**Kick-off: gantry-mounted welding robot for bridge deck panels**

Our customer is a bridge steelwork contractor that runs its own fabrication halls and repairs its own equipment. Its welders now run the long rib seams by hand. It wants a gantry-mounted robot arm, with the support that the panel lies on. We plan twelve a year.

**The work**
- Steel panels of 2,670 x 5,270 x 10 mm, about 2.1 t, with six trapezoidal ribs already tacked on top.
- Ribs are 255 high, 245 wide at the root and 158 at the crown. They stand in two groups of three at 337 pitch, the group centres 1,586 apart.
- Both sides of every rib are welded over the full length.
- The hall crane must be able to land a panel from above.
- Panel underside no higher than 450 mm.

**Performance**
- MAG welding at 450 A all shift, from 15 kg ISO 544 S300 spools.
- 6 kg payload on an ISO 9409-1-50-4-M6 tool flange.
- From one end of the panel to the other in under 7 s between welds.
- The wire tip's height may change by no more than 1 mm as the arm crosses the panel.

**Site**
- Floor space 10 x 5.5 m; nothing above 2.7 m with the arm parked. Under 8 t without the panel.
- Concrete floor, up to 10 mm out of level; the site supplies M16 anchors.
- Three-phase 400 V. The control cabinet stands apart, and an overhead festoon brings its cables to the machine.
- Spatter, grinding dust, two shifts.

**Safety and service**
- An emergency stop on each side.
- If the drives die at full speed, the machine must still stop safely at the end of its way.
- The customer's fitters must be able to repair every axis from single spare parts, and change any drive without lifting the machine.

Cost matters, but a stopped hall costs more: aim for the middle of the market. We have the usual fabrication, machining and assembly shops, and suppliers for castings, forgings, mouldings, gears, printed parts, coatings, electronics and standard components.

# The design

**Twelve seams between close ribs**

Neighbouring ribs stand only 337 − 245 = 92 mm apart at the root, and the torch must go 255 mm down between them. A neck bent by 32° lets the torch hang plumb while the wire points into the corner. The straight neck then runs 90 mm to the side of the wire tip. Its outer edge is 99 mm away at 187 mm height, where the next rib's leaning wall is 124 mm away. The tip lies 382 mm beyond the shock sensor, which therefore stays 127 mm above the crowns.

The outermost seams lie 1,252 mm from the midline, so the neck must reach 1,342 mm to either side.

**What moves: the panel or the robot**

A bed that slides under a fixed portal needs twice the panel's length, 10.5 m, and the hall gives 10. An arm on a floor track beside the panel would have to reach across all 2.67 m. So the panel lies still and a portal travels over it on tracks 4,000 mm apart. The travel is 6,500 mm. At its far end the feet stand 555 mm past the panel, which leaves the panel open to the crane.

The arm hangs under the beam. Its reach from J1 to the wrist is 150 + 550 + √(680² + 180²) = 1,403 mm. With the torch plumb, 1,093 mm of that is left sideways. That is less than 1,342, so a fixed arm in the middle fails, and the arm gets a traverse of 2,260 mm. A panel on the floor would leave only 541 mm sideways, and the rightmost seam takes 494 of it even from the end of the traverse, with the arm almost straight. The bed therefore lifts it to 365 mm.

**Stiff enough to cross and to brake**

The beam is two welded I-sections on a 560 x 19.5 floor plate, joined by cross members. As a plain 4 m span under 4.4 kN of carriage and arm it sags FL³/48EI = 0.45 mm.

Each column is two box legs, 440 x 160 in 10 mm plate, leaning 5.5° towards each other. One upright box of that section would sway about 0.5 mm at each stop. The pair works in push and pull, and on the left the welding set stands between them.

Each foot rides on four size 35 rail blocks, 980 mm apart along the track. Braking at 9 kN, even if it all acted at beam height, adds about 5 kN a block to some 4 kN of weight under the heavier foot. The blocks are rated at 49.5 kN.

**Driving the portal and the carriage**

Each foot has a 2 kW servo with a 10:1 gearbox and a pinion of 200 mm a turn. The two give 2 x 6.4 x 10 x 0.9 / 0.0318 = 3,600 N, and 9,000 N at peak. That accelerates 2.9 t at 3.1 m/s². One drive with a cross shaft would have to span 4 m over the panel, so the two are geared electronically.

The traverse has 3.2 x 10 x 0.9 / 0.0382 = 750 N for about 440 kg, at 1.2 m/s.

**An arm the customer can repair**

A complete catalogue arm would be quicker to buy, but its spares come as the arm maker's assemblies. We build the links and the motor housings ourselves, and fit catalogue reducers, frameless motors, brakes and encoders. The masses below are estimates.

- **J1:** 4.8 x 102.4 x 0.8 = 390 N m. The stretched arm, about 45 kg m², reaches 240°/s in half a second.
- **J2:** 4.8 x 105 x 0.8 = 400 N m. Stretched level, the arm asks (11 x 0.28 + 15 x 0.65 + 7 x 1.1 + 10 x 1.35) x 9.81 = 330. The brake holds 840.
- **J3:** 200 N m against about 135.
- **J4 and J5:** strain wave drives, 16 N m each. A 6 kg load centred 170 mm from J5 asks 10.
- **J6:** 12 N m. The same load 70 mm off its axis asks 4.

J4 and J6 are hollow, so the torch cable runs inside the forearm. Outside, it could catch on the ribs. J1 is hollow too, for the harness, the welding supply and the wire.

**Twelve a year sets the processes**

Portal and bed are S235, cut or sawn and welded, with no tooling beyond jigs. Faces that must be true are ground after welding: the leg shoes, the column heads and the beam under its rails. Tracks, foot plates and carriage are thick plate or flat, ground and drilled. Left as cut, the long edges of the plates could cut the hands of fitters and welders. On tracks, feet, legs, beam floor, bed, carriage and cable trough they are broken by 1 mm, and the drawings ask the same of every other edge within reach.

The arm's links are sand castings, which need only patterns: iron for base and turret, A356 for the four links beyond. They ask for draft, cores and stock on milled faces. Covers and motor caps are powder-printed PA12, because a mould would never pay.

**Current, wire and cables**

The welding set is bought: 500 A at 100% duty, on a trolley that rides on the left foot. Its 120 mm² cable, gas and coolant climb a leg, lie in a trough behind the beam and reach the carriage through a cable carrier. The wire feeder rides on the carriage, and a second drive on the elbow pulls the wire.

The current returns by clamp, lead, a 600 A copper rail along the left track and a sliding collector. This gives it a path beside the guides instead of through their balls.

**Stopping without power**

The portal carries ½ x 2,900 x 1² = 1,450 J. Two hydraulic absorbers of 2,040 J each meet it, 264 mm past its range. The carriage carries about 317 J into a 400 J buffer. A steel plate on each end of the carriage covers nearly the whole buffer, which the 49 mm carriage edge would not.

**Building and servicing it**

1. Level the tracks on jack screws, anchor and grout them; fit rails and racks against datum pins.
2. Level, anchor and grout the bed in the same way. Then set the portal's feet, travel drives, columns and beam, the cable trough and the welding set.
3. Hang the carriage and fit its drive, cable carrier and wire feeder.
4. Build the arm on the bench from base to wrist, close its covers and bolt it under the carriage. Fit the torch last.

A travel drive lifts 102 mm out of its foot and leaves through a notch in the leg, so the portal stays put. On the left the welding set stands in its way and has to come out first.

**Check against the brief**

- **All twelve seams:** met by geometry. Torch paths are to be tested on a first panel.
- **Crane access:** met, 555 mm clear.
- **Panel height:** met, 365 mm.
- **450 A all shift:** met by rating for set, torch, clamp, rail and collector, of which the set is the lowest at 500 A. The rating of the 120 mm² cable among the others in the carrier is to be worked out before release, and its heat tested. The two 10-litre gas cylinders last about four hours of arc time, so they are changed within the shift.
- **S300 spool:** met; the feeder's case of 316 x 380 x 130 mm holds the spool of 300 x 103.
- **6 kg payload:** met with its centre within 170 mm of J5 and 70 mm of J6's axis. The flange has the standard's four M6 on a 50 mm circle and its 31.5 mm pilot.
- **End to end under 7 s:** met by calculation, 5.6 s.
- **Tip height within 1 mm:** to be tested. The beam takes 0.45 mm of it; the give of reducers, rail blocks and legs is still to be added up.
- **Space:** met, 8.9 x 4.9 m with the work lead, 2.43 m high.
- **Under 8 t:** met by estimate, about 7 t.
- **Floor 10 mm out:** met. The M10 jack screws keep 30 mm in the thread of the tracks and 15 mm in the bed's feet. Plain feet would leave up to 10 mm to shim, so each of the bed's ten feet has two jack screws and a hole for the site's M16 anchor. It reaches 100 mm past the bed's side, where fitters can get at them. Under the middle nobody could, so no feet stand there: the channels span 2,980 mm and sag 5FL³/384EI = 0.15 mm under 5.3 kN each of bed and panel.
- **400 V:** met for the welding set and the motors up to J3; those of J4 to J6 need 200 V from their drives in the cabinet.
- **Cabinet and festoon:** met; the cables plug in at a junction box on the left foot.
- **Spatter and dust:** to be tested. The floor rails lie open, with scrapers on their blocks and a lubricator on each foot.
- **Two shifts:** not shown; the life of reducers, belts and bearings must be calculated from the welding cycle.
- **Emergency stops:** met, one on each column.
- **Dead drives:** met by calculation on both motions.
- **Repair from single parts:** met; reducers and geared motors are exchanged whole, a stator with the housing it is bonded into, and a rotor with its shaft. For J1's reducer the arm has to come down, because the screws are reached through the base's lid. Times are to be tested.
- **Drives changed without lifting the machine:** met; the left travel drive only after the welding set is out. The arm must be propped before the motor of J2 or J3 comes out, because its brake comes out with it.
- **Cost:** not costed; parts and shop hours must be priced against the middle of the market.

These weak spots stay open:

- The arm's full ranges let it strike beam, turret and work, so the controller must fence those places off.
- The torch cable bends tighter than R 130 beyond 75° of J5, so the welding paths must keep within that angle.
- The wire conduit tightens to about R 70 at the far end of J3, where the wire will feed less freely. Its loop must be re-laid, or J3's range cut.
- A shock sensor may occasionally bind between the tool flange's pilot and pin. The round pin should give way to a diamond one, as in the joints.

design.py (build123d, millimetres) builds the pieces and their assembly, and ends with product, the parts list, where each made piece names the folder of its shop programs. Its other words: bodies: what moves as one, the first standing still; joins: how the copies of a body hold; joints: a tree, each at 0 in the pose drawn; flexible: thin and springy; couples: gears, screws, belts and cables; cables: drawn only; order: each copy with the way it comes from, and how far; show: about six seconds of the product at work; stands: false if it is held, hung or bolted down; mounted: what a wall, door or bench holds; prop: only held or worked on; yearly: how many are made in a year; spec: the ratings, loads, sizes and flows of such a product; drives: what moves each axis; tools: tool points with their payload; tolerances: datums, sizes and fits that matter, by piece. Part 1 of 5:

FILE: design.py
"""Travelling portal with an inverted six-axis arc welding arm, over a fixed bed."""
import math
from bisect import bisect
from contextlib import contextmanager
from functools import cache
from itertools import accumulate
from types import SimpleNamespace as Sizes
from typing import NamedTuple

from build123d import *


PX, NX, PY, NY, PZ, NZ = (1, 0, 0), (-1, 0, 0), (0, 1, 0), (0, -1, 0), (0, 0, 1), (0, 0, -1)
BOTH = (-1, 1)
UP = (Align.CENTER, Align.CENTER, Align.MIN)
PITCH = {2.5: 0.45, 3: 0.5, 4: 0.7, 5: 0.8, 6: 1, 8: 1.25, 10: 1.5, 12: 1.75, 16: 2, 20: 2.5}  # ISO 261
TAP_DRILL = {2.5: 2.05, 3: 2.5, 4: 3.3, 5: 4.2, 6: 5, 8: 6.8, 10: 8.5, 12: 10.2, 16: 14, 20: 17.5}
CLEAR = {2.5: 2.9, 3: 3.4, 4: 4.5, 5: 5.5, 6: 6.6, 8: 9, 10: 11, 12: 13.5, 16: 17.5, 20: 22}  # ISO 273
HEAD = {2.5: 4.5, 3: 5.5, 4: 7, 5: 8.5, 6: 10, 8: 13, 10: 16, 12: 18, 16: 24, 20: 30}  # ISO 4762, ISO 4017
SOCKET = {2.5: 2, 3: 2.5, 4: 3, 5: 4, 6: 5, 8: 6, 10: 8, 12: 10, 16: 14}
WASHER = {4: (4.3, 9, 0.8), 8: (8.4, 16, 1.6)}  # ISO 7089
LUG = {3: Sizes(w=5.5, t=0.8, length=10, tube=2.4), 4: Sizes(w=8, t=1.6, length=18, tube=4.2), 6: Sizes(w=12, t=2, length=30, tube=7.5),
       10: Sizes(w=28, t=4, length=66, tube=20)}  # tubular cable lugs, by their screw
LEAD_IN, SLIP, GLUE, PRESS, K5, STOCK, DRAFT = 0.5, 0.04, 0.06, 0.04, 0.008, 2, 1.5
EDGE_BREAK = 1  # on the long cut edges of plates; the drawings ask it of every other edge within reach


class Holes(NamedTuple):
    """Like holes, by their mouths and the way these face. kind: drill, ream or flat (a counterbore); thread: tapped so deep; fine: its pitch, if not coarse; sink: countersunk so wide."""
    at: list
    out: tuple
    d: float
    depth: float
    kind: str = "drill"
    thread: float = 0
    fine: float = 0
    sink: float = 0


class Bore(NamedTuple):
    """A milled round face, pocket or seat, by the middle of its floor. cored: the diameter that is open before; fit: H7 with a lead-in."""
    at: tuple
    out: tuple
    d: float
    depth: float
    cored: float = 0
    fit: bool = False


class Flat(NamedTuple):
    """A milled face, by the middle of its floor; its length lies along x."""
    at: tuple
    out: tuple
    length: float
    width: float
    depth: float


class Slots(NamedTuple):
    """Like slots with round ends, by their mouths and the way these face; their length lies along x of that face."""
    at: list
    out: tuple
    width: float
    length: float
    depth: float


def sin(degrees):
    return math.sin(math.radians(degrees))


def cos(degrees):
    return math.cos(math.radians(degrees))


def facing(at, out):
    """The place at a point whose z looks along out."""
    return Location(Plane(origin=at, x_dir=PY if out[0] else PX, z_dir=out))


def point(place, *at):
    return tuple(round(v, 3) for v in (place * Pos(*at)).position)


def ring(at, out, pcd, count, start=0):
    angles = [start + 360 * k / count for k in range(count)]
    return [point(facing(at, out), pcd / 2 * cos(a), pcd / 2 * sin(a), 0) for a in angles]


def grid(xs, ys, z):
    return [(x, y, z) for x in xs for y in ys]


def row(pitch, count, middle=0):
    return [middle + pitch * (k - (count - 1) / 2) for k in range(count)]


def tapped(at, out, m, thread):
    return Holes(at, out, m, thread + 2 * PITCH[m], thread=thread)


def tapped_through(at, out, m, wall):
    return tapped(at, out, m, wall + 2 * PITCH[m] + 0.5)


# ---- Tracks
GAUGE = 4000
TRACK_W, TRACK_H = 260, 39.5  # a flat of 40, ground on top
TRACK_L, TRACK_MID = 4400, 1200  # two lengths a side
RAIL_X, RAIL_PITCH, RAIL_SINK = 95, 80, 12
RAIL_35 = Sizes(length=2 * TRACK_L, w=34, h=29, waist=25, top=55, gap=7.5, block_w=70, block_l=112.4, steel_l=80, holes=50, deep=12)  # ISO 12090 size 35
RAIL_30 = Sizes(length=3520, w=28, h=26, waist=20.5, top=45, gap=6, block_w=60, block_l=97.4, steel_l=70, holes=40, deep=10)  # ISO 12090 size 30
RACK_CP, RACK_W, RACK_PITCH, RACK_HOLE, RACK_SINK = 10, 29, 100, 14, 10  # RACK_HOLE: screws behind the pitch line
RACK_MODULE = RACK_CP / math.pi
TRAVEL = Sizes(rack=8400, teeth=20, motor=130, motor_l=175, range=(-2050, 4450))
TRAVERSE = Sizes(rack=2500, teeth=24, motor=100, motor_l=150, range=(-920, 1340))
GEARBOX_W, GEARBOX_H, GEARBOX_FLANGE, GEARBOX_PILOT, GEARBOX_BOLTS, GEARBOX_SHAFT = 114, 100, 12, 90, 92, 25
GEARMOTOR_Z = 66
STOP_W, STOP_L, STOP_H, STOP_BOLTS, BUFFER_Z, BUFFER = 100, 80, 130, 50, 80, 80  # a buffer stands 20 past each end of the traverse and gives 60
# The portal carries 1450 J at full speed and brakes in 160; 264 past each end of the travel it meets two shock absorbers of 2040 J
ABSORBER = Sizes(flange=90, flange_t=16, bolts=70, body=64, body_l=151, rod=22, head=60, head_l=20, stroke=75)
SCREWS_DRAWN = 3  # of the rail and rack screws only each third is drawn
RETURN_RAIL = Sizes(t=8, z=(5, 35), pitch=550, shroud=3, cup=13, play=8)  # on the outer side of the left track
ANCHOR_PITCH, ANCHOR_X, ANCHOR_D, ANCHOR_HEAD = 880, (-52, 4), 16, 32  # for countersunk anchors, which the site supplies to suit its floor
JACK_X, JACK_L = 121, 40  # the track is levelled on jack screws along both edges, drawn down by its anchors and grouted
DATUM_H, SPLICE = 6, 200  # datum pins beside the outer rail and the rack, dowels across the joint

# ---- Feet
FOOT_W, FOOT_L, FOOT_T, PLATFORM_REACH = 476, 1120, 49, 660  # plate of 50, ground on both faces
FOOT_Z = TRACK_H + RAIL_35.top
DECK_Z = FOOT_Z + FOOT_T
BLOCK_Y, BLOCK_GRIP = 490, 40
SHEET_T, SHEET_R, HOOD_LIP = 2, 2, 22
HOOD = Sizes(w=210, length=322, h=155, cable_hole=(180, 60))  # no higher than the brake can fold it
HOOD_Y = FOOT_L / 2 - HOOD.length / 2 - 2
SWITCH_W, SWITCH_L, SWITCH_H, SWITCH_BOLTS, SWITCH_OFF = 30, 28, 18, 20, 35
LUBRICATOR, GREASE_HOLES = Sizes(w=110, length=110, h=150, bolts=136), (70, 380)
COLLECTOR, COLLECTOR_AT, RETURN_X, RETURN_D = Sizes(w=60, length=110, h=85, bolts=86), (-200, -260), -235, 20
JUNCTION, JUNCTION_AT = Sizes(w=150, length=110, h=150, bolts=176), (-360, 450)
EAR_T = 4
GUARD_BAR, GUARD_X, GUARD_Y, GUARD_H = 20, -612, 365, 520
TROLLEY_X, TROLLEY_FOOT, TROLLEY_DECK, TROLLEY_W, WHEEL_D = -350, (535, 160), 110, 280, 200
WELDER_X, COOLER_H, WELDER_H = (45, 480, 590), 220, 450
BOTTLE_D, BOTTLE_H, BOTTLES_AT = 140, 730, [(-165, -45), (-48, 40)]

# ---- Columns
BEAM_Z, BEAM_W = 2245, 560
LEG_W, LEG_D, LEG_T, LEG_LEAN = 440, 160, 10, 5.5
SHOE_W, SHOE_L, END_T, SHOE_BOLTS = 90, 340, 19.5, 260  # shoes and head are plate of 20, ground flat and parallel after welding
LEG_H = BEAM_Z - DECK_Z - 2 * END_T
LEG_RUN = LEG_H * sin(LEG_LEAN) / cos(LEG_LEAN)
LEG_Y = BEAM_W / 2 + LEG_RUN - LEG_D / 2 / cos(LEG_LEAN)
LEG_L = (LEG_H - LEG_T * sin(LEG_LEAN)) / cos(LEG_LEAN)
NOTCH_W, NOTCH_H = LEG_W - 2 * SHOE_W, 190
SERVICE_NOTCH = 260  # the travel drive lifts 102 out of its foot, and leaves rearward under this notch in the leg's back
SHOE_X, SHOE_Y = (LEG_W - SHOE_W) / 2, (FOOT_L - SHOE_L) / 2
DIAPHRAGMS, CABLE_SLOT, LEG_OUTLET = (450, 1050, 1650), (220, 90), 1900
STOP_BUTTON_Z, STOP_BUTTON_BOLTS = 1050, 84
GUSSET_W, GUSSET_H, GUSSET_TOE, GUSSET_NOSE, GUSSET_T, GUSSET_Y = 350, 380, 120, 50, 12, 222
FINGER_W = 105
HEAD_BOLTS = [(x, y) for x in row(110, 4) for y in row(110, 2)] + [(-LEG_W / 2 - GUSSET_W + 40, s * 252) for s in BOTH]

# ---- Beam
BEAM_L, FLOOR_T = GAUGE + LEG_W, 19.5  # a flat of 20, ground below
FLANGE_W, FLANGE_T, WEB_H, WEB_T, BAYS = 90, 10, 150, 8, 5
BEAM_RAIL_Y, BEAM_RACK_X, BEAM_STOPS = 130, 205, (-1735, 1655)
TROUGH_L, TROUGH_W, TROUGH_H, TROUGH_T, TROUGH_Y, TROUGH_Z = 4380, 200, 80, 4, 410, 1965  # a channel behind the rear legs
BRACKET_W, BRACKET_L, BRACKET_T, BRACKET_SPAN, TROUGH_BOLTS = 60, 180, 12, 300, 100
CARRIER = Sizes(w=140, h=34, side=8, bar=4, pitch=56, r=150, runs=(515, 725), end=60, bolts=162, y=414)

# ---- Carriage
CARRIAGE_X, CARRIAGE_W, CARRIAGE_T, CARRIAGE_GRIP = (-665, 165), 420, 49, 37  # plate of 50, ground on both faces
CARRIAGE_Z = BEAM_Z - RAIL_30.top - CARRIAGE_T
SHELF_X, SHELF_NECK, SHELF_Y = (-160, 210), 0, (370, 890)
DRIVE_BOX, DRIVE_AT = Sizes(w=284, length=416, h=150, cable_hole=None), (-5, 50)
FEEDER, FEEDER_AT = Sizes(w=316, length=380, h=130, bolts=342), (25, 700)  # it holds an ISO 544 S300 spool, 300 x 103
FEEDER_OUTLET, OUTLET_L, SUPPLY_AT = (-FEEDER.w / 2, -150, 98), 62, (-100, 560)
TOW_W, TOW_T, TOW_REACH, TOW_AT = 60, 12, 180, (60, CARRIER.y)
TOW_H = TROUGH_Z + TROUGH_T + 2 * CARRIER.r - CARRIAGE_Z - CARRIAGE_T - TOW_T
RISER_W, RISER_L, RISER_H, RISER_X, RISER_BOLTS = 100, 270, 90, 82, 120
ARM_X = -492
CARRIAGE_BLOCKS = (ARM_X, 60)
BUFFER_PLATE = Sizes(w=160, h=80, t=10, bolts=130)  # on each end of the carriage, to meet the buffer's whole face

# ---- Bed and work
BED_W, BED_L, BED_MID = 3000, 5640, 700
BED_FOOT, BED_FRAME_H, BED_T, BED_PLATES = (170, 160, 15), 340, 10, 4
BED_FOOT_OUT, BED_ANCHOR_X, BED_JACKS = 100, 55, 110  # a foot reaches past the bed's side, with an anchor hole between two jack screws
BED_CHANNEL_W, BED_CHANNEL_T = 80, 8
BED_Z = BED_FOOT[2] + BED_FRAME_H + BED_T
PANEL_W, PANEL_L, PANEL_T = 2670, 5270, 10
RIB_ROOT, RIB_CROWN, RIB_H, RIB_T, RIB_PITCH, RIB_GROUP = 245, 158, 255, 6, 337, 793

# ---- Arm: link lengths, and the angles at which it stands
SHOULDER_X, SHOULDER_Z, UPPER_ARM, ELBOW_OFFSET, FOREARM, FLANGE_X = 150, 308, 550, 180, 680, 100
J2_POSE, J3_POSE, J5_POSE = -68, -14, 11

# Servo motors: z = 0 is the flange face, the shaft looks down
BIG = dict(od=102, square=104, corner=130, flange=10, pcd=115, bolt=6, hole=CLEAR[6], pilot=56, pilot_l=8, stator=85, gap_d=63, rotor_bore=51, winding=5.5, stack_z=21, tail=11,
           front=(20, 42, 12), front_z=1, rear=(15, 32, 9), spigot=3, shield=8, tie=3, tie_pcd=94, tie_l=12, shaft=16, fit=PRESS, shaft_from=-32, shaft_to=-10, key=(5, 16), seal=(20, 35, 7),
           spring=Sizes(od=31.6, bore=26.4, t=0.4, high=1.6))  # 3 high when free
LARGE_BACK = dict(frame="Large", back=102, cap_pcd=94, cap_l=45, leads=(36, 8), earth=(4, 38),
                  brake=Sizes(od=87, length=28, pcd=72, bolt=4, bolt_l=35, sleeve=8, disc=6, plate=5, gap=0.3, bore=14, hub=24, hub_l=18))
MAIN_MOTOR = Sizes(name="Main", spindle="Main", stack=46, **BIG, **LARGE_BACK)
ELBOW_MOTOR = Sizes(name="Elbow", spindle="Elbow", stack=23, **BIG, **LARGE_BACK)
SHOULDER_MOTOR = Sizes(name="Main", spindle="Shoulder", stack=46, **BIG, frame="Shoulder", back=119, cap_pcd=112, cap_l=55, leads=(42, 5), earth=(4, 46),
                       brake=Sizes(od=103, length=42.8, pcd=90, bolt=5, bolt_l=50, sleeve=9, disc=7, plate=6, gap=0.3, bore=14, hub=30, hub_l=20))
# The wrist motor shifts 0.75 each way in its wide holes, which sets a belt's tension
WRIST_MOTOR = Sizes(name="Wrist", spindle="Wrist", stack=21, od=60, square=62, corner=80, flange=6, pcd=70, bolt=4, hole=5.5, pilot=50, pilot_l=3, stator=50, gap_d=35, rotor_bore=26, winding=4, stack_z=11, tail=9,
                    front=(10, 22, 6), front_z=-1, rear=(8, 19, 6), spigot=2, shield=5, tie=2.5, tie_pcd=55, tie_l=8, shaft=8, fit=-SLIP, shaft_from=-21, shaft_to=-4, key=(2, 8), seal=None,
                    frame="Small", back=60, cap_pcd=55, cap_l=40, leads=(20, 5), earth=(3, 19.8), spring=Sizes(od=18.6, bore=15.3, t=0.25, high=1),  # 1.9 high when free
                    brake=Sizes(od=46, length=25, pcd=40, bolt=3, bolt_l=30, sleeve=5, disc=4, plate=2.5, gap=0.2, bore=6, hub=10.5, hub_l=8))
ENCODER = Sizes(od=35, z=(3.5, 14), bore=6, seat=8, hub=12, hub_z=(2, 10), pcd=40, foot=1)  # z from the brake's back
AIR_GAP, LEAD_ROOM, LEAD_WAY, EARTH_ANGLE, EARTH_LANE = 0.6, 2, 14, -58, 2.5
for motor in (MAIN_MOTOR, SHOULDER_MOTOR, ELBOW_MOTOR, WRIST_MOTOR):
    motor.end = motor.stack_z + motor.stack + motor.tail  # the housing's rear face
    motor.floor = motor.brake.length + ENCODER.z[1] + LEAD_ROOM  # the cap's floor and back, from the brake's seat
    motor.cap = motor.floor + 5.5
    motor.keys_at = ((motor.shaft_from + motor.shaft_to) / 2, motor.end + motor.shield + motor.brake.hub_l / 2 + 0.5)
CORD, GROOVE_DEPTH, GROOVE_W, O_RING_Z, CASE_RING_Z, FACE_RING = 2, 1.6, 2.65, -4, -2.7, 84  # O-rings, squeezed by a fifth
KEY_DEPTH = {2: 1.2, 5: 3, 8: 4}  # DIN 6885, in the shaft
PLUG_STEM, PLUG_Z, PLUG_L = 10, 10, 24

# Reducers: z = 0 is the flange's seat, the output looks up. greased: the link is its grease room
J1_GEAR = Sizes(od=222, flange=20, body=182, back=5, front=70, pcd=204, count=8, bolt=10, face=75, out_d=150, out_pcd=120, out_count=8, out_bolt=10, dowel=8, bore=68, greased=True)
J2_GEAR = Sizes(od=159, flange=20, body=132, back=18, front=40, pcd=146, count=12, bolt=6, face=44, out_d=118, out_pcd=90, out_count=8, out_bolt=8, dowel=8, bore=30, greased=True)
J3_GEAR = Sizes(od=133, flange=20, body=110, back=18, front=40, pcd=122, count=12, bolt=5, face=44, out_d=96, out_pcd=72, out_count=8, out_bolt=8, dowel=8, bore=30, greased=True)
J4_GEAR = Sizes(od=115, flange=9, body=90, back=27.5, front=18, pcd=102, count=8, bolt=4, face=21, out_d=76, out_pcd=62, out_count=8, out_bolt=4, dowel=3, bore=47,
                hollow=41, in_d=54, in_pcd=47.5, in_z=-36.5, greased=False)
J5_GEAR = Sizes(od=84, flange=7, body=64, back=28.5, front=17, pcd=74, count=8, bolt=3, face=20, out_d=54, out_pcd=40, out_count=6, out_bolt=3, dowel=3, bore=24.5,
                   hollow=19, in_d=32, in_pcd=25.5, in_z=-35.5, greased=False)
# J6 has a sealed hypoid reducer, whose input lies along J5: so its wide bore begins far enough from J5 for the torch cable to bend
J6_GEAR = Sizes(od=92, flange=25, body=64, back=3, front=33, bolts=(40, 69), bolt=5, face=36, out_d=62, out_pcd=50, out_count=8, out_bolt=3, dowel=3, bore=38, in_y=-42, offset=22)
DOWEL_L = {3: 10, 6: 12, 8: 20}
# The pilot centres a link on its reducer, and a diamond dowel only clocks it: tight in the link, a slip fit in the output. land is in diameters
DIAMOND = Sizes(tight=0.02, play=0.02, end_room=1, land=0.25, flank=30)
J1_RATIO, CYCLOID_RATIO, WAVE_RATIO, HYPOID_RATIO = 31.5, 105, 50, 40
J1_MODULE, J1_TEETH, BACKLASH = 2, (20, 65), 0.06  # backlash in modules
J1_MOTOR_X = -J1_MODULE * sum(J1_TEETH) / 2

# Belts, HTD 3M, with the teeth of the driven and the driving pulley
BELT_PITCH, BELT_W, BELT_PLANE, MOTOR_PULLEY, PULLEY_RIM, PULLEY_GAP = 3, 9, 19, 40, 1.8, 1.5
J4_BELT = Sizes(length=270, w=BELT_W, teeth=(64, MOTOR_PULLEY))
J5_BELT = Sizes(length=525, w=BELT_W, teeth=(48, MOTOR_PULLEY))
J6_BELT = Sizes(length=633, w=BELT_W, teeth=(36, MOTOR_PULLEY))
WRIST_BELT = Sizes(length=213, w=6, teeth=(24, 24))
for belt in (J4_BELT, J5_BELT, J6_BELT, WRIST_BELT):
    strands, step_down = belt.length - BELT_PITCH * sum(belt.teeth) / 2, BELT_PITCH * (belt.teeth[0] - belt.teeth[1]) / math.pi
    belt.span = (strands + math.sqrt(strands ** 2 - 2 * step_down ** 2)) / 4

# Base: z = 0 is its mounting face, x looks forward
BASE_FOOT, BASE_FOOT_T, BASE_BOLTS, BASE_D, BASE_H, BASE_WALL = 264, 22, 206, 252, 180, 13
BOX_X, BOX_W, BOX_H = -208, 170, 160
BASE_RIB = Sizes(x=-76, span=200, w=20, length=30, h=86)
BASE_DECK, TURRET_Z, TURRET_TOP = 90, 182, 225
TUBE_D, TUBE_SEAT, TUBE_BORE, TUBE_SEAL = 55, 57, 49, (55, 72, 8)
LID_D, LID_SINK, LID_PCD, GASKET_BORE, GASKET_T, GASKET_SQUEEZE, GROMMET = 248, 8, 237, 225, 1.5, 0.3, 20
CONDUIT_AT, GROMMET_AT = (7, 16), (7, -23)  # the wire's conduit in the tube and in the lid
CONDUIT_LOOP = Sizes(start=440, x=(20, -200), y=250, z=800)  # it hangs on the motors' side, clear of the upper arm, with the slack for all of J2 and J3
PLATE_W, PLATE_H, PLATE_T, PLATE_BOLTS = 160, 152, 4, (146, 110)
SOCKETS_AT, SOCKET_D, SOCKET_M, GLAND_M = [(-45, 0), (0, 0), (45, 0)], 30, 20, 32
BASE_BOARD, BASE_BOARD_AT, BASE_BOARD_BOLTS, BOARD_T, SPACER_L = (120, 46), (0, -40), (112, 38), 1.6, 8
HEADERS = Sizes(supply=(-55, 8), release=(-26, -19), battery=(4, -19), backup=[(30, -19), (40, -19)], brakes=[(x, 19) for x in row(15, 6, 4)])  # pin 1 on the base board
BATTERY, BATTERY_AT = Sizes(w=60, length=32, h=20, bolts=86), (0, 42)

# Turret, upper arm and elbow: y is along J2 and J3. Rows: place along the link, from and to across it, from and to in y, fullness
SEAT_Y, MOTOR_Y, POCKET_D = -121, -82, 132
TURRET_D, TURRET_LOBE, TURRET_BARREL, BARREL_END, BARREL_RIM, GEAR_ROOM = 240, 160, 172, 10, -72, (176, 213)
TURRET_ROWS = [(184, -10, 126, -72, 42, 2.6), (225, 28, 182, -100, 32, 2.8), (265, 55, 213, -110, 18, 3), (308, 74, 226, -114, 6, 3)]
SHROUD = Sizes(path=[(-18, -80), (-126, -80), (-163, 10)], z=(234, 292), foot=(-51, -70), bolts=42)  # it guards J1's motor and the cables beside it
HUB_Y = SEAT_Y - J2_GEAR.face
HUB_D, HUB_PILOT, HUB_FLOOR, HUB_RIM, HUB_ROOM, ARM_PARTING = 130, 3, -199, -210, 111, -185
UPPER_ROWS = [(0, -54, 54, -206, -166, 3.5), (72, -56, 50, -208, -164, 3.5), (145, -60, 40, -211, -140, 3), (275, -62, 32, -212, -127, 3), (405, -58, 36, -211, -138, 3), (478, -52, 46, -208, -164, 3.5), (UPPER_ARM, -50, 50, -206, -166, 3.5)]
UPPER_ROOM = [(120, -44, 27, -199, -158, 3), (155, -51, 31, -204, -147, 3), (275, -55, 25, -205, -134, 3), (395, -50, 27, -204, -145, 3), (430, -42, 24, -199, -155, 3)]
CORE_PLUG, CORE_PLUGS_AT, CORE_PLUG_Y = 32, [(-14, 195), (-13, 355)], -128
CLAMP_AT, CLAMP_Y, CLAMP_L, CLAMP_W, CLAMP_H, CLAMP_BOLTS = (-13, 275), -214, 84, 70, 36, 66
HARNESS_D, SUPPLY_D, HOSE_X, HOSE_LIFT = 18, 20, (12, -12), 17
TORCH_CABLE_D, CONDUIT_D, SHOULDER_CABLE_D = 20, 8, 16
CAP_D, CAP_H, CAP_PCD, COVER_T, COVER_GRIP = 124, 9, 36, 3, 6
ELBOW_BARREL = 152
NECK_ROWS = [(0, -58, 58, -112, 6, 3), (90, -22, 90, -104, 18, 3), (170, 30, 111, -78, 30, 3), (211, 58, 115, -62, 34, 3), (265, 88, 160, -48, 38, 2.5), (320, 124, 170, -22, 22, 2.2)]
NECK_ROOM = [(45, -24, 54, -62, 3, 3), (90, -10, 78, -66, 9, 3), (170, 40, 101, -62, 21, 3), (211, 68, 106, -50, 24, 3), (237, 85, 124, -36, 22, 2.5), (262, 102, 145, -26, 20, 2.5)]
ROLL_REAR, ROLL_MOTOR_X, ROLL_SEAT, ROLL_NOSE = 210, 272, 325, 338
ROLL_ROWS = [(ROLL_REAR, -63, 63, -62, 106, 2.3), (280, -65, 65, -65, 104, 2.3), (ROLL_NOSE + STOCK, -63, 63, -63, 66, 2)]
ROLL_ROOM = [(ROLL_REAR - 30, -54, 54, -52, 96, 2.3), (ROLL_MOTOR_X - STOCK, -53, 53, -52, 95, 2.3)]
ROLL_BACK = 151
ROLL_COVER_ROWS = [(ROLL_BACK, -57, 57, -57, 97, 2.3), (182, -60, 60, -60, 103, 2.3), (ROLL_REAR, -62, 62, -61, 105, 2.3)]
ROLL_COVER_BOLTS = [(-40, 44), (-40, -44), (45, 52), (45, -52)]
ROLL_INLETS = [(188, -28), (182, 0)]  # x and z of the holes for the harness and the welding supply
PULL_DRIVE = Sizes(x=(165, 235), y=(-30, 20), z=(-18, 38), foot=(-46, -24), foot_w=32, foot_t=6, bolts_y=-38, bolts=20)

# Forearm: x from J3, along J4
ROOT_X = ROLL_SEAT + J4_GEAR.face
ROOT_WALL, SIDE_Y, COVER_X, FORK_X, FORK_GAP, FORK_R, FORK_BOSS = 13, (-60, 71), (361, 369), 522, 96, 50, (88, 38)
FORE_ROWS = [(ROLL_NOSE, -55, 55, -55, 55, 2), (356, -53, 58, -61, 62, 2.4), (390, -48, 63, -87, 96, 4.6), (424, -44, 64, -91, 103, 5), (520, -44, 64, -91, 103, 5), (600, -47, 58, -91, 103, 5),
             (FOREARM - 15, -FORK_R, FORK_R + 1, -91, 103, 5), (FOREARM + FORK_R, -FORK_R, FORK_R, -91, 103, 5)]
FORE_ROOM = [(ROOT_X + ROOT_WALL, -42, 46, -44, 45, 2.4), (390, -39, 55, -50, 60, 4.6), (424, -37, 56, -50, 61, 6), (FORK_X - 20, -37, 56, -50, 61, 6), (FORK_X + 20, -37, 54, -45, 45, 6)]
FORE_MOTOR_Z, HAND_HOLE = 20, 50  # a hand hole lies opposite each motor, over its plug
J5_MOTOR_X, J6_MOTOR_X = (FOREARM - math.sqrt(b.span ** 2 - FORE_MOTOR_Z ** 2) for b in (J5_BELT, J6_BELT))
CHEEK = Sizes(x=526, z=(-40, 60), r=47, t=10, stub=585, bolts_x=(537, 573), bolts_z=(-26, 44), grip=4.5)  # the side plate that carries J5's second bearing
CHEEK_Y = SIDE_Y[0] - CHEEK.t
FRONT_BOLTS, REAR_BOLTS = [(630, -33), (630, 39)], ([(398, -26), (517, 46)], [(398, -26), (398, 46)])
J5_FACE_Y = 34
J5_SEAT_Y = J5_FACE_Y + J5_GEAR.face
J4_LINER, COLLAR_T = Sizes(od=39.5, bore=35, length=80, seat=8, collar=51), 1.5

# Wrist and torch: x from J5, along J6
WRIST_R, WRIST_SIDES, WRIST_SLOT, WRIST_SLOT_X, J6_SEAT = 38, (J6_GEAR.in_y, 36), (-30, 27), 35, 54
J6_SHIM = 0.5  # picked from 0.25 to 0.75, in steps of 0.05, to tension the wrist's belt
WRIST_NOSE = J6_SEAT - J6_SHIM
WRIST_BELT_LEAN = math.degrees(math.asin(J6_GEAR.offset / WRIST_BELT.span))
J6_GEAR.in_x = WRIST_BELT.span * cos(WRIST_BELT_LEAN) - J6_SEAT
WRIST_ROWS = [(-WRIST_R, -WRIST_R, WRIST_R, -52, 42, 6), (8, -39, 39, -53, 42, 6), (36, -46, 46, -57, 46, 3), (WRIST_NOSE + STOCK, -46, 46, -57, 46, 2.8)]
THROAT_W, THROAT_X, THROAT_D, ACCESS_CAP = 28, 44, 60, (47, 7)  # the torch cable's way into J6
CARTRIDGE_D, CARTRIDGE_TOP, CARTRIDGE_PCD, CARTRIDGE_GRIP, CARTRIDGE_ROOM, CARTRIDGE_ENDS = 70, 59, 58, 12, 30, (53.5, 69)
SUPPORT_BEARING, SUPPORT_Y, CROSS_SHAFT_ENDS, WRIST_BELT_Y = (40, 52, 7), 61, (43, 85), -47.5
TOOL_D, TOOL_PCD, TOOL_PILOT, TOOL_PIN = 63, 50, 31.5, 6  # ISO 9409-1-50-4-M6
SENSOR_D, SENSOR_L, STEM_D, STEM_L, STEM_KEY = 70, 30, 22, 14, 5
NECK_D, NECK_STRAIGHT, NECK_R, NECK_BEND, NECK_END, NOZZLE_D, NOZZLE_L, STICK_OUT = 18, 195, 150, 32, 112, 22, 60, 15


# ---- Shapes that many pieces share
def turned(outline):
    """A solid of revolution about z from (radius, z) corners."""
    with BuildPart() as solid:
        with BuildSketch(Plane.XZ):
            with BuildLine():
                Polyline(*outline, close=True)
            make_face()
        revolve(axis=Axis.Z)
    return solid.part


def stepped(start, outside, inside=(), edge=LEAD_IN):
    """The outline of a turned piece from its steps (diameter, up to z), with every outer corner chamfered."""
    def side(steps):
        starts = [start, *(z for _, z in steps)]
        return [(d / 2, z) for (d, to), low in zip(steps, starts) for z in (low, to)]
    corners = [Vector(p) for p in side(outside) + side(inside or [(0, outside[-1][1])])[::-1]]
    outline = []
    for before, here, after in zip(corners[-1:] + corners, corners, corners[1:] + corners[:1]):
        into, onward = here - before, after - here
        size = min(edge, into.length / 3, onward.length / 3)
        outer = into.cross(onward).Z > 0 and here.X > 0
        outline += [here - into.normalized() * size, here + onward.normalized() * size] if outer else [here]
    return [(round(p.X, 3), round(p.Y, 3)) for p in outline]


def sleeve(outside, bore, low, high, edge=0.3):
    return turned(stepped(low, [(outside, high)], [(bore, high)], edge))


def block(xs, ys, zs, corner=0):
    """A box between two values on each axis; corner rounds its upright edges."""
    with BuildPart() as box:
        with Locations((sum(xs) / 2, sum(ys) / 2, sum(zs) / 2)):
            Box(*(abs(b - a) for a, b in (xs, ys, zs)))
        if corner:
            fillet(box.edges().filter_by(Axis.Z), corner)
    return box.part


def rod(at, out, d, length):
    return facing(at, out) * Solid.make_cylinder(d / 2, length)


def oblong(width, length, depth):
    with BuildPart() as slot:
        with BuildSketch():
            SlotOverall(length, width)
        extrude(amount=-depth)
    return slot.part


def cutters(feature):
    """What the tools take away for a group of holes or slots, a bore or a flat."""
    if isinstance(feature, Slots):
        slot = oblong(feature.width, feature.length, feature.depth)
        return [facing(at, feature.out) * slot for at in feature.at]
    if isinstance(feature, Flat):
        return [facing(feature.at, feature.out) * block(row(feature.length, 2), row(feature.width, 2), (0, feature.depth))]
    r, depth = feature.d / 2, feature.depth
    if isinstance(feature, Bore):
        mouth = [(r, depth - LEAD_IN), (r + LEAD_IN, depth)] if feature.fit else [(r, depth)]
        return [facing(feature.at, feature.out) * turned([(0, 0), (r, 0), *mouth, (0, depth)])]
    core = (feature.d - feature.fine if feature.fine else TAP_DRILL[feature.d]) / 2 if feature.thread else r
    thread = [(r, -feature.thread), (core, -feature.thread)] if feature.thread else []
    tip = 0 if feature.kind == "flat" else 0.6 * core
    mouth = [(feature.sink / 2, 0), (r, r - feature.sink / 2)] if feature.sink else [(r, 0)]
    drill = turned([(0, 0), *mouth, *thread, (core, -depth), (0, -depth - tip)])
    return [facing(at, feature.out) * drill for at in feature.at]


def machine(*features):
    """Cuts the features into the piece that is being built."""
    for feature in features:
        add(cutters(feature), mode=Mode.SUBTRACT)


def break_rims(plate):
    """Breaks the edges round both faces of the plate that is being built."""
    rims = plate.edges().group_by(Axis.Z)
    chamfer([*rims[0], *rims[-1]], EDGE_BREAK)


def section(s, u0, u1, y0, y1, n, parting, slope, spot):
    """A link's outline at s: widest on the parting plane, with draft to both sides."""
    u, half, edges = (u0 + u1) / 2, (u1 - u0) / 2, []
    for high in (y1 - parting, y0 - parting):
        lean = min(slope * abs(high), 0.6 * half)
        turns = [k * math.pi / 400 for k in range(401)]
        rise = [abs(math.sin(t)) ** (2 / n) if 0 < k < 400 else 0 for k, t in enumerate(turns)]
        fine = [spot(s, u + (half - lean * r) * math.copysign(abs(math.cos(t)) ** (2 / n), math.cos(t)), parting + high * r) for t, r in zip(turns, rise)]
        run = [0, *accumulate((b - a).length for a, b in zip(fine, fine[1:]))]
        marks = [(bisect(run, far := run[-1] * k / 12) - 1, far) for k in range(1, 12)]
        points = [fine[0], *(fine[i] + (fine[i + 1] - fine[i]) * ((far - run[i]) / (run[i + 1] - run[i])) for i, far in marks), fine[-1]]
        ways = [spot(0, -lean, way * high).normalized() * (run[-1] / 12) for way in (1, -1)]
        edges.append(Edge.make_spline(points, ways, parameters=list(range(13)), scale=False))
    return Wire(edges)


def closing(last, depth, how):
    """Rows that close a link's end: a "barrel" about y, or "flat" with a round edge."""
    s, u0, u1, y0, y1, n = last
    u, rows = (u0 + u1) / 2, []
    for f in (0.12, 0.2, 0.3, 0.4, 0.5, 0.6, 0.7, 0.8, 0.87, 0.93, 0.97, 0.99, 1):
        fu, fy, edge = (f, 1 - (1 - f) ** 4 * 0.3, 0) if how == "barrel" else (1, 1, abs(depth) * (1 - f))
        rows.append((s + depth * (1 - math.sqrt(1 - f * f)), u + (u0 - u) * fu + edge, u + (u1 - u) * fu - edge, y0 * fy + edge, y1 * fy - edge, n))
    return rows


def evened(rows):
    """Rows at even steps, on curves through the given ones that never overshoot them."""
    steps = [math.hypot(b[0] - a[0], max(abs(v - u) for u, v in zip(a[1:5], b[1:5]))) for a, b in zip(rows, rows[1:])]
    rates = [[(v - u) / h for u, v in zip(a, b)] for a, b, h in zip(rows, rows[1:], steps)]
    slopes = [rates[0], *([2 * p * q / (p + q) if p * q > 0 else 0 for p, q in zip(a, b)] for a, b in zip(rates, rates[1:])), rates[-1]]
    out, count = [], min(max(round(sum(steps) / 15), 16), 36)
    for i in range(count):
        s, k = i * sum(steps) / (count - 1), 0
        while k < len(steps) - 1 and s > steps[k]:
            s, k = s - steps[k], k + 1
        t, h = s / steps[k], steps[k]
        out.append([(1 + 2 * t) * (1 - t) ** 2 * a + t * (1 - t) ** 2 * h * p + t * t * (3 - 2 * t) * b + t * t * (t - 1) * h * q
                    for a, b, p, q in zip(rows[k], rows[k + 1], slopes[k], slopes[k + 1])])
    return out


def flowing(rows, along="x", start=None, end=None, parting=0):
    """A smooth link along x or z through its rows. start, end: (depth, how) closes that end."""
    if start:
        rows = closing(rows[0], *start) + rows[1:]
    if end:
        rows = rows[:-1] + closing(rows[-1], -end[0], end[1])[::-1]
    spot = (lambda s, u, y: Vector(s, y, u)) if along == "x" else (lambda s, u, y: Vector(u, y, s))
    rows = evened(rows)
    near = [(rows[max(k - 1, 0)], rows[min(k + 1, len(rows) - 1)]) for k in range(len(rows))]
    steep = [min(math.hypot(1, max(abs(b[1] - a[1]), abs(b[2] - a[2])) / (b[0] - a[0])), 4) for a, b in near]
    return Solid.make_loft([section(*r, parting, sin(DRAFT) * s, spot) for r, s in zip(rows, steep)])


def inset(rows, wall, start=0, end=0):
    """The rows of the room inside a shell; start and end shift its first and last row."""
    shifts = [start, *[0] * (len(rows) - 2), end]
    return [(s + shift, u0 + wall, u1 - wall, y0 + wall, y1 - wall, n) for (s, u0, u1, y0, y1, n), shift in zip(rows, shifts)]


def spur(module, teeth, low, high):
    """An involute spur gear of 20 degrees, with a tooth on +x."""
    pitch = module * teeth / 2
    base, root, tip = pitch * cos(20), pitch - 1.25 * module, pitch + module
    foot = max(base, root)

    def flank(r, tooth, side):
        unwound = [math.tan(a) - a for a in (math.radians(20), math.acos(min(base / r, 1)))]
        angle = 2 * math.pi * tooth / teeth + side * ((math.pi / 2 - BACKLASH) / teeth + unwound[0] - unwound[1])
        return Vector(r * math.cos(angle), r * math.sin(angle), low)

    radii = [foot + (tip - foot) * f for f in (0, 0.12, 0.35, 0.65, 1)]
    edges = []
    for k in range(teeth):
        for side in BOTH:
            edges.append(Edge.make_spline([flank(r, k, side) for r in radii]))
            if foot > root:
                edges.append(Edge.make_line(flank(root, k, side), flank(foot, k, side)))
        edges.append(Edge.make_three_point_arc(flank(tip, k, -1), flank(tip, k, 0), flank(tip, k, 1)))
        edges.append(Edge.make_three_point_arc(flank(root, k, 1), flank(root, k + 0.5, 0), flank(root, k + 1, -1)))
    return Solid.extrude(Face(Wire(edges)), Vector(0, 0, high - low))


def key_height(width):
    return min(width, 7)


def keyway_top(bore, width):
    return bore / 2 - KEY_DEPTH[width] + key_height(width) + 0.2


def keyed_bore(bore, width, low, high):
    """A hub's bore with its DIN 6885 keyway on +x."""
    return [rod((0, 0, low), PZ, bore, high - low), block((0, keyway_top(round(bore), width)), row(width, 2), (low, high))]


def key_seat(shaft, width, z):
    """Where a key lies in a shaft along z."""
    return Location(Plane(origin=(shaft / 2 - KEY_DEPTH[width], 0, z), x_dir=PZ, z_dir=PX))


# ---- Standard parts
def make_screw(m, length):  # ISO 4762
    with BuildPart() as screw:
        add(turned([(0, -length), (0.4 * m, -length), (m / 2, 0.1 * m - length), (m / 2, 0), (HEAD[m] / 2, 0), (HEAD[m] / 2, m), (0, m)]))
        with BuildSketch(Plane.XY.offset(m)):
            RegularPolygon(SOCKET[m] / 2, 6, major_radius=False)
        extrude(amount=-0.55 * m, mode=Mode.SUBTRACT)
    return screw.part


def make_bolt(m, length):  # ISO 4017
    with BuildPart() as bolt:
        with BuildSketch():
            RegularPolygon(HEAD[m] / 2, 6, major_radius=False)
        extrude(amount=0.625 * m)
        add(rod((0, 0, 0), NZ, m, length))
    return bolt.part


def make_set_screw(m, length):  # ISO 4026
    with BuildPart() as screw:
        add(turned([(0, -length), (0.4 * m, -length), (m / 2, 0.1 * m - length), (m / 2, 0), (0, 0)]))
        with BuildSketch():
            RegularPolygon(m / 4, 6, major_radius=False)
        extrude(amount=-0.6 * m, mode=Mode.SUBTRACT)
    return screw.part


def make_pin(d, length):
    with BuildPart() as pin:
        Cylinder(d / 2, length, align=UP)
        chamfer(pin.edges().filter_by(GeomType.CIRCLE), min(d, length) / 10)
    return pin.part


def make_diamond_dowel(d):
    """The shank stands on z = 0 and the head hangs under it, with its two lands on y."""
    r, half_land, head = (d - DIAMOND.play) / 2, DIAMOND.land * d / 2, DOWEL_L[d] / 2 - DIAMOND.end_room
    flat = half_land * cos(DIAMOND.flank) + math.sqrt(r ** 2 - half_land ** 2) * sin(DIAMOND.flank)
    x, y = flat / cos(DIAMOND.flank), flat / sin(DIAMOND.flank)
    with BuildPart() as pin:
        Cylinder(d / 2, DOWEL_L[d] - head, align=UP)
        with Locations((0, 0, -head)):
            Cylinder(r, head, align=UP)
        tip, *_, tail = pin.edges().filter_by(GeomType.CIRCLE).sort_by(Axis.Z)
        chamfer([tip, tail], max(LEAD_IN, d / 10))
        with BuildSketch():
            Circle(d)
            Polygon((x, 0), (0, y), (-x, 0), (0, -y), align=None, mode=Mode.SUBTRACT)
        extrude(amount=-head, mode=Mode.SUBTRACT)
    return pin.part


def make_key(width, length):  # DIN 6885 A
    with BuildPart() as key:
        with BuildSketch():
            SlotOverall(length, width)
        extrude(amount=key_height(width))
    return key.part


def make_bearing_ring(size, inner):
    bore, outside, width = size
    race = bore + 0.32 * (outside - bore)
    with BuildPart() as bearing:
        add(sleeve(race, bore, 0, width) if inner else sleeve(outside, race + 0.1, 0, width))
        with Locations((0, 0, width / 2)):  # the row of balls is a bead on the outer ring, in the inner ring's raceway
            Torus(race / 2, width / 8 + 0.06 * inner, mode=Mode.SUBTRACT if inner else Mode.ADD)
    return bearing.part


def make_lip_seal(size):  # DIN 3760 A
    shaft, outside, width = size
    r, lip = outside / 2, shaft / 2
    with BuildPart() as seal:
        add(turned([(lip + 1, 0), (r, 0), (r, width), (r - 1.5, width), (r - 1.5, 1.5), (lip + 2.5, 1.5), (lip + 2.5, width - 1), (lip + 1, width - 1), (lip, width - 2.5)]))
    return seal.part


def make_o_ring(outside):  # ISO 3601
    with BuildPart() as o_ring:
        Torus((outside - CORD) / 2, CORD / 2)
    return o_ring.part


def ring_groove(outside, z):
    """The groove for an O-ring in a spigot."""
    return sleeve(outside + 2, outside - 2 * GROOVE_DEPTH, z - GROOVE_W / 2, z + GROOVE_W / 2, 0.1)


def make_washer(m):
    bore, outside, thickness = WASHER[m]
    with BuildPart() as washer:
        Cylinder(outside / 2, thickness, align=UP)
        Hole(bore / 2)
    return washer.part


def make_wave_washer(m):
    size, turns = m.spring, range(0, 360, 10)
    wave = (size.high - size.t) / 2
    rims = [Edge.make_spline([(d / 2 * cos(a), d / 2 * sin(a), wave + wave * cos(3 * a)) for a in turns], periodic=True) for d in (size.bore, size.od)]
    with BuildPart() as washer:
        extrude(Face.make_surface_from_curves(*rims), amount=size.t, dir=PZ)
    return washer.part


def lug_mouth(m, beyond=0):
    return LUG[m].length - LUG[m].w / 2 + beyond, 0, LUG[m].tube / 2


def make_lug(m):
    size = LUG[m]
    with BuildPart() as lug:
        with BuildSketch():
            with Locations((size.w / 4, 0)):
                SlotOverall(1.5 * size.w, size.w)
            Circle(m / 2 + 0.2, mode=Mode.SUBTRACT)
        extrude(amount=size.t)
        add(rod(lug_mouth(m), NX, size.tube - 0.1, size.length - 1.25 * size.w))
        add(rod(lug_mouth(m), NX, 0.7 * size.tube, 0.35 * size.length), mode=Mode.SUBTRACT)
    return lug.part


def make_edge_guard(slot, wall):
    """Rubber channel round the edge of a cable slot."""
    with BuildPart() as guard:
        for grow, low, high in ((12, -2, 0), (0, 0, wall), (12, wall, wall + 2)):
            with BuildSketch(Plane.XY.offset(low)):
                SlotOverall(slot[0] + grow, slot[1] + grow)
                SlotOverall(slot[0] - 4, slot[1] - 4, mode=Mode.SUBTRACT)
            extrude(amount=high - low)
    return guard.part


def make_grommet():
    with BuildPart() as grommet:
        add(turned(stepped(-2, [(GROMMET + 6, 0), (GROMMET, SHEET_T), (GROMMET + 6, SHEET_T + 2)], [(GROMMET - 4, 0.5), (CONDUIT_D + 1, 1.5), (GROMMET - 4, SHEET_T + 2)], 0.3)))
    return grommet.part


def make_grease_vent():  # M6
    with BuildPart() as vent:
        add(turned(stepped(-5.5, [(6, 3), (5, 8)])))
        with BuildSketch():
            RegularPolygon(3.5, 6, major_radius=False)
        extrude(amount=4)
    return vent.part


def make_grease_nipple():  # DIN 71412 A, M6
    with BuildPart() as nipple:
        add(turned([(0, -5.5), (3, -5.5), (3, 3), (2.2, 4), (2.2, 6), (3.25, 7.5), (2, 10), (0, 10)]))
        with BuildSketch():
            RegularPolygon(3.5, 6, major_radius=False)
        extrude(amount=3)
    return nipple.part


def make_core_plug():  # DIN 443; it is sold 0.2 oversize and springs in
    with BuildPart() as plug:
        add(turned(stepped(-7, [(CORE_PLUG + 2 * PRESS, 0)], [(0, -5.5), (CORE_PLUG - 3, 0)])))
    return plug.part


def make_spacer():
    with BuildPart() as spacer:
        add(sleeve(6, 3.2, 0, SPACER_L))
    return spacer.part


# ---- Guides and linear drives
def rail_holes(size):
    return row(RAIL_PITCH, size.length // RAIL_PITCH)


def rack_holes(axis):
    return row(RACK_PITCH, axis.rack // RACK_PITCH)


def pinion_r(axis):
    return RACK_MODULE * axis.teeth / 2


def rail_bar(size, length, play=0):
    w, waist, h = size.w / 2 + play, size.waist / 2 + play, size.h
    half = [(w, 0), (w, 0.45 * h), (waist, 0.58 * h), (waist, 0.68 * h), (w, 0.8 * h), (w, 0.95 * h + play), (w - 0.05 * h, h + play)]
    with BuildPart() as bar:
        with BuildSketch(Plane.XZ):
            Polygon(*half, *[(-x, z) for x, z in half[::-1]], align=None)
        extrude(amount=length / 2, both=True)
    return bar.part


def make_rail(size):
    with BuildPart() as rail:
        add(rail_bar(size, size.length))
        with Locations(*grid([0], rail_holes(size), size.h)):
            CounterBoreHole(CLEAR[8] / 2, 7, RAIL_SINK, size.h)
    return rail.part


def block_threads(size):
    return Holes(grid(row(size.holes, 2), row(size.holes, 2), size.top), PZ, 8, size.deep + 1, "flat", size.deep)


def make_guide_block(size):
    with BuildPart() as guide:
        add(block(row(size.block_w, 2), row(size.steel_l, 2), (size.gap, size.top)))
        chamfer(guide.edges().filter_by(Axis.Y).group_by(Axis.Z)[-1], 1)
        add(block(row(size.block_w - 2, 2), row(size.block_l, 2), (size.gap, size.top - 2.5)))  # end caps with scrapers
        add(rail_bar(size, size.block_l, 0.15), mode=Mode.SUBTRACT)
        machine(block_threads(size))
    return guide.part


def make_rack(axis):
    """Along y, with the pitch line on x = 0 and the teeth toward -x; a gap lies on y = 0."""
    tip, root, slope = -RACK_MODULE, 1.25 * RACK_MODULE, sin(20) / cos(20)
    gap = [(x, side * (RACK_CP / 4 - x * slope)) for x, side in ((tip, -1), (root, -1), (root, 1), (tip, 1))]
    teeth = [(x, middle + y) for middle in row(RACK_CP, (axis.rack // RACK_CP - 2) | 1) for x, y in gap]
    end, back = axis.rack / 2, tip + RACK_W
    with BuildPart() as rack:
        extrude(Face(Wire.make_polygon([(tip, -end), *teeth, (tip, end), (back, end), (back, -end)])), amount=RACK_W, dir=PZ)
        with Locations(*grid([RACK_HOLE], rack_holes(axis), RACK_W)):
            CounterBoreHole(CLEAR[8] / 2, 7, RACK_SINK, RACK_W)
    return rack.part


def make_pinion(axis):
    with BuildPart() as pinion:
        add(spur(RACK_MODULE, axis.teeth, 0, RACK_W))
        add(keyed_bore(GEARBOX_SHAFT + SLIP, 8, 0, RACK_W), mode=Mode.SUBTRACT)
    return pinion.part


TRAVEL.drop, TRAVERSE.drop = FOOT_T + RAIL_35.top - 2, CARRIAGE_T + RAIL_30.top - 2  # from the gearbox's seat to the shaft's end


def make_gearmotor(axis):
    """Right-angle gearbox on z = 0, its servo along +y."""
    start = GEARBOX_W / 2 + 8
    with BuildPart() as case:
        add(block(row(GEARBOX_W, 2), row(GEARBOX_W, 2), (0, GEARBOX_FLANGE), 8))
        add(turned(stepped(-20, [(GEARBOX_PILOT - SLIP, 1), (96, GEARBOX_H)], edge=1)))
        add(rod((0, 0, GEARMOTOR_Z), PY, 64, start))
        with BuildSketch(Plane(facing((0, start, GEARMOTOR_Z), PY))) as frame:
            Rectangle(axis.motor, axis.motor)
            chamfer(frame.vertices(), axis.motor / 7)
        extrude(amount=axis.motor_l - 30)
        add(rod((0, start, GEARMOTOR_Z), PY, 0.8 * axis.motor, axis.motor_l - 10))  # encoder cap
        add(rod((0, start, GEARMOTOR_Z - 20), PY, 26, axis.motor_l))  # M23 plug
        add(rod((0, 0, -20), PZ, 35.1, 90), mode=Mode.SUBTRACT)
        machine(Holes(grid(row(GEARBOX_BOLTS, 2), row(GEARBOX_BOLTS, 2), GEARBOX_FLANGE), PZ, CLEAR[8], GEARBOX_FLANGE))
    return case.part


def make_gearmotor_shaft(axis):
    with BuildPart() as shaft:
        add(turned(stepped(-axis.drop, [(GEARBOX_SHAFT, RACK_W - axis.drop), (35, 69.9)])))
        add(key_seat(GEARBOX_SHAFT, 8, RACK_W / 2 - axis.drop) * make_key(8, 25))
    return shaft.part


BUFFER_THREAD = tapped([(0, -STOP_L / 2, BUFFER_Z)], NY, 12, 38)

ABSORBER_THREADS = tapped([(x, -STOP_L / 2, z) for x in row(ABSORBER.bolts, 2) for z in row(ABSORBER.bolts, 2, BUFFER_Z)], NY, 8, 18)
END_STOP_CUTS = [Holes(grid(row(STOP_BOLTS, 2), [0], STOP_H), PZ, CLEAR[16], STOP_H), BUFFER_THREAD, ABSORBER_THREADS]


def make_end_stop():
    with BuildPart() as stop:
        Box(STOP_W, STOP_L, STOP_H, align=UP)
        machine(*END_STOP_CUTS)
    return stop.part


def make_buffer():
    with BuildPart() as buffer:
        Cylinder(BUFFER / 2, BUFFER, align=UP)
        fillet(buffer.edges().sort_by(Axis.Z)[-1], 8)
        add(rod((0, 0, 0), NZ, 12, 35))
    return buffer.part


def make_absorber():
    a = ABSORBER
    with BuildPart() as absorber:
        add(block(row(a.flange, 2), row(a.flange, 2), (0, a.flange_t), 6))
        add(turned(stepped(0, [(a.body, a.body_l)], [(0, a.flange_t), (a.rod + 0.1, a.body_l)], 2)))
        machine(Holes(grid(row(a.bolts, 2), row(a.bolts, 2), a.flange_t), PZ, CLEAR[8], a.flange_t))
    return absorber.part


def make_absorber_rod():
    a = ABSORBER
    with BuildPart() as piston:
        add(turned(stepped(a.flange_t + a.stroke, [(a.rod, a.body_l + a.stroke), (a.head, a.body_l + a.stroke + a.head_l)], edge=2)))
    return piston.part


def make_limit_switch():
    with BuildPart() as switch:
        add(block(row(SWITCH_W, 2), row(SWITCH_L, 2), (0, SWITCH_H), 2))
        machine(Holes(grid(row(SWITCH_BOLTS, 2), [0], SWITCH_H), PZ, CLEAR[4], SWITCH_H))
    return switch.part


def eared_case(size, corner=6, m=6):
    """The case of a bought unit, with an ear for a screw at each side."""
    with BuildPart() as case:
        add(block(row(size.w, 2), row(size.length, 2), (0, size.h), corner))
        fillet(case.edges().group_by(Axis.Z)[-1], corner / 2)
        with BuildSketch():
            SlotCenterToCenter(size.bolts, 20)
            with GridLocations(size.bolts, 0, 2, 1):
                Circle(CLEAR[m] / 2, mode=Mode.SUBTRACT)
        extrude(amount=EAR_T)
    return case.part


def ear_threads(size, at, z, out=PZ):
    return tapped(grid(row(size.bolts, 2, at[0]), [at[1]], z), out, 6, 14)


# ---- Tracks and feet
def return_threads(length):
    return tapped(grid([TRACK_W / 2], row(RETURN_RAIL.pitch, length // RETURN_RAIL.pitch), sum(RETURN_RAIL.z) / 2), PX, 5, 12)


RACK_X = pinion_r(TRAVEL)
STATIONS = row(ANCHOR_PITCH, TRACK_L // ANCHOR_PITCH)
ANCHOR_HOLES = Holes(grid(ANCHOR_X, STATIONS, TRACK_H), PZ, CLEAR[ANCHOR_D], TRACK_H, sink=ANCHOR_HEAD)
JACK_THREADS = tapped_through(grid(row(2 * JACK_X, 2), STATIONS, TRACK_H), PZ, 10, TRACK_H)
DATUM_HOLES = Holes(grid([RAIL_X - RAIL_35.w / 2 - 4, RACK_X - RACK_MODULE + RACK_W + 4], STATIONS, TRACK_H), PZ, 8, DOWEL_L[8] - DATUM_H + 2, "ream")
SPLICE_HOLES = [Holes(grid(row(SPLICE, 2), [end * TRACK_L / 2], 12), (0, end, 0), 8, DOWEL_L[8] / 2 + 2, "ream") for end in BOTH]
TRACK_CUTS = [tapped(grid(row(2 * RAIL_X, 2), row(RAIL_PITCH, TRACK_L // RAIL_PITCH), TRACK_H), PZ, 8, 16),
              tapped(grid([RACK_X + RACK_HOLE], row(RACK_PITCH, TRACK_L // RACK_PITCH), TRACK_H), PZ, 8, 16),
              tapped(grid(row(STOP_BOLTS, 2), row(TRACK_L - STOP_L, 2), TRACK_H), PZ, 16, 24), return_threads(TRACK_L),
              ANCHOR_HOLES, JACK_THREADS, DATUM_HOLES, *SPLICE_HOLES]


def make_track():
    with BuildPart() as track:
        Box(TRACK_W, TRACK_L, TRACK_H, align=UP)
        chamfer(track.edges().group_by(Axis.Z)[-1], EDGE_BREAK)
        machine(*TRACK_CUTS)
    return track.part


RETURN_BACK = TRACK_W / 2 + RETURN_RAIL.shroud
RETURN_FACE = RETURN_BACK + RETURN_RAIL.t
RETURN_CUPS = [(RETURN_FACE, y, z) for _, y, z in return_threads(2 * TRACK_L).at]


def return_openings(d, depth):
    """One screw near the middle anchors the rail; the others stand in slots, so that the copper can grow."""
    anchor = RETURN_CUPS[len(RETURN_CUPS) // 2]
    return Holes([anchor], PX, d, depth, "flat"), Slots([at for at in RETURN_CUPS if at != anchor], PX, d, d + RETURN_RAIL.play, depth)


def make_return_rail():
    """Takes the welding current from the work to wherever the portal stands, past its guides."""
    with BuildPart() as rail:
        add(block((RETURN_BACK, RETURN_FACE), row(2 * TRACK_L, 2), RETURN_RAIL.z))
        machine(*return_openings(RETURN_RAIL.cup, RETURN_RAIL.t))
    return rail.part


def make_return_shroud():
    """Insulates the return rail from the track, and by a cup from each screw."""
    low, high = RETURN_RAIL.z
    with BuildPart() as shroud:
        add(block((TRACK_W / 2, RETURN_FACE - 1), row(2 * TRACK_L, 2), (low - RETURN_RAIL.shroud, high + RETURN_RAIL.shroud)))
        add(make_return_rail(), mode=Mode.SUBTRACT)
        machine(*return_openings(HEAD[5] + 1, RETURN_RAIL.t), *return_openings(CLEAR[5], RETURN_FACE - TRACK_W / 2))
    return shroud.part


def make_collector():
    return eared_case(COLLECTOR)


def make_collector_shoe():
    with BuildPart() as shoe:
        add(block(row(44, 2), (COLLECTOR.length / 2, -COLLECTOR_AT[0] - RETURN_FACE), (FOOT_Z - RETURN_RAIL.z[1], COLLECTOR.h - 3)))
        chamfer(shoe.edges().group_by(Axis.Y)[-1], 1.5)
    return shoe.part


def hood_bolts(size, x=0, y=0, z=0):
    return grid(row(size.w + HOOD_LIP + 2 * SHEET_T, 2, x), row(size.length - 40, 2, y), z)


FOOT_BLOCKS = grid(row(2 * RAIL_X, 2), row(2 * BLOCK_Y, 2), 0)
FOOT_BLOCK_BOLTS = [p for x, y, _ in FOOT_BLOCKS for p in grid(row(RAIL_35.holes, 2, x), row(RAIL_35.holes, 2, y), FOOT_T)]
FOOT_SHOE_THREADS = tapped(grid(row(2 * SHOE_X, 2), [y for s in BOTH for y in row(SHOE_BOLTS, 2, s * SHOE_Y)], FOOT_T), PZ, 20, 26)
FOOT_GEARBOX_THREADS = tapped(grid(row(GEARBOX_BOLTS, 2), row(GEARBOX_BOLTS, 2, -BLOCK_Y), FOOT_T), PZ, 8, 16)
FOOT_HOOD_THREADS = tapped([p for s in BOTH for p in hood_bolts(HOOD, 0, s * HOOD_Y, FOOT_T)], PZ, 5, 12)
LUBRICATOR_THREADS = ear_threads(LUBRICATOR, (0, BLOCK_Y), FOOT_T)
JUNCTION_THREADS = ear_threads(JUNCTION, JUNCTION_AT, FOOT_T)
COLLECTOR_THREADS = tapped(grid([COLLECTOR_AT[0]], row(COLLECTOR.bolts, 2, COLLECTOR_AT[1]), 0), NZ, 6, 14)
EARTH_THREAD = tapped([(JUNCTION_AT[0] - 140, JUNCTION_AT[1] + 35, FOOT_T)], PZ, 6, 16)
TROLLEY_THREADS = tapped(grid([TROLLEY_X + TROLLEY_FOOT[0]], row(2 * TROLLEY_FOOT[1], 2), FOOT_T), PZ, 8, 20)
SWITCH_Y, SWITCH_LEAD = 420, (48, 260)  # each switch looks at its end stop, and is set to trip 10 past the range


def foot_switch_threads(side):
    return tapped(grid(row(SWITCH_BOLTS, 2, -side * SWITCH_OFF), row(2 * SWITCH_Y, 2), 0), NZ, 4, 10)


def foot_cuts(side):
    own = [] if side > 0 else [JUNCTION_THREADS, TROLLEY_THREADS, COLLECTOR_THREADS, EARTH_THREAD, Holes([(RETURN_X, COLLECTOR_AT[1], FOOT_T)], PZ, RETURN_D + 4, FOOT_T),
                               Holes(grid([GUARD_X], row(2 * GUARD_Y, 2), FOOT_T), PZ, CLEAR[8], FOOT_T)]
    return [Holes(grid([-side * SWITCH_LEAD[0]], row(2 * SWITCH_LEAD[1], 2), FOOT_T), PZ, 9, FOOT_T), Holes(FOOT_BLOCK_BOLTS, PZ, CLEAR[8], FOOT_T),
            FOOT_SHOE_THREADS, FOOT_GEARBOX_THREADS, FOOT_HOOD_THREADS, LUBRICATOR_THREADS, foot_switch_threads(side), *own,
            Holes(grid(row(2 * GREASE_HOLES[0], 2), [GREASE_HOLES[1]], FOOT_T), PZ, 9, FOOT_T),
            Holes(FOOT_BLOCK_BOLTS, PZ, 15, FOOT_T - BLOCK_GRIP, "flat"), Bore((0, -BLOCK_Y, 0), PZ, GEARBOX_PILOT, FOOT_T, GEARBOX_PILOT - 6, True)]


def make_foot_plate():
    with BuildPart() as foot:
        add(block(row(FOOT_W, 2), row(FOOT_L, 2), (0, FOOT_T), 5))
        break_rims(foot)
        machine(*foot_cuts(1))
    return foot.part


def make_platform():
    with BuildPart() as platform:
        add(block((-PLATFORM_REACH, FOOT_W / 2), row(FOOT_L, 2), (0, FOOT_T), 5))
        break_rims(platform)
        machine(*foot_cuts(-1))
    return platform.part


def folded(path, length):
    """Sheet of one section along y; path holds the corners of its middle line in x and z."""
    with BuildPart() as sheet:
        with BuildSketch(Plane.XZ):
            with BuildLine() as middle:
                FilletPolyline(*path, radius=SHEET_R + SHEET_T / 2)
            trace(middle.line, SHEET_T)
        extrude(amount=length / 2, both=True)
    return sheet.part


def make_hood(size=HOOD):
    """A hat section along y, closed at -y by a flap."""
    x, z, lip, bend = (size.w - SHEET_T) / 2, size.h - SHEET_T / 2, size.w / 2 + HOOD_LIP, SHEET_R + SHEET_T
    front = (SHEET_T - size.length) / 2
    with BuildPart() as hood:
        add(Pos(0, bend, 0) * folded([(-lip, SHEET_T / 2), (-x, SHEET_T / 2), (-x, z), (x, z), (x, SHEET_T / 2), (lip, SHEET_T / 2)], size.length - 2 * bend))
        add(Rot(0, 0, 90) * folded([(front, 1), (front, z), (front + 20, z)], size.w - 2 * bend - 2))
        machine(Holes(hood_bolts(size, z=SHEET_T), PZ, CLEAR[6], SHEET_T))
        if size.cable_hole:
            with BuildSketch(Plane.XY.offset(size.h)):
                SlotOverall(*size.cable_hole)
            extrude(amount=-SHEET_T, mode=Mode.SUBTRACT)
    return hood.part


def make_drive_box():
    return make_hood(DRIVE_BOX)
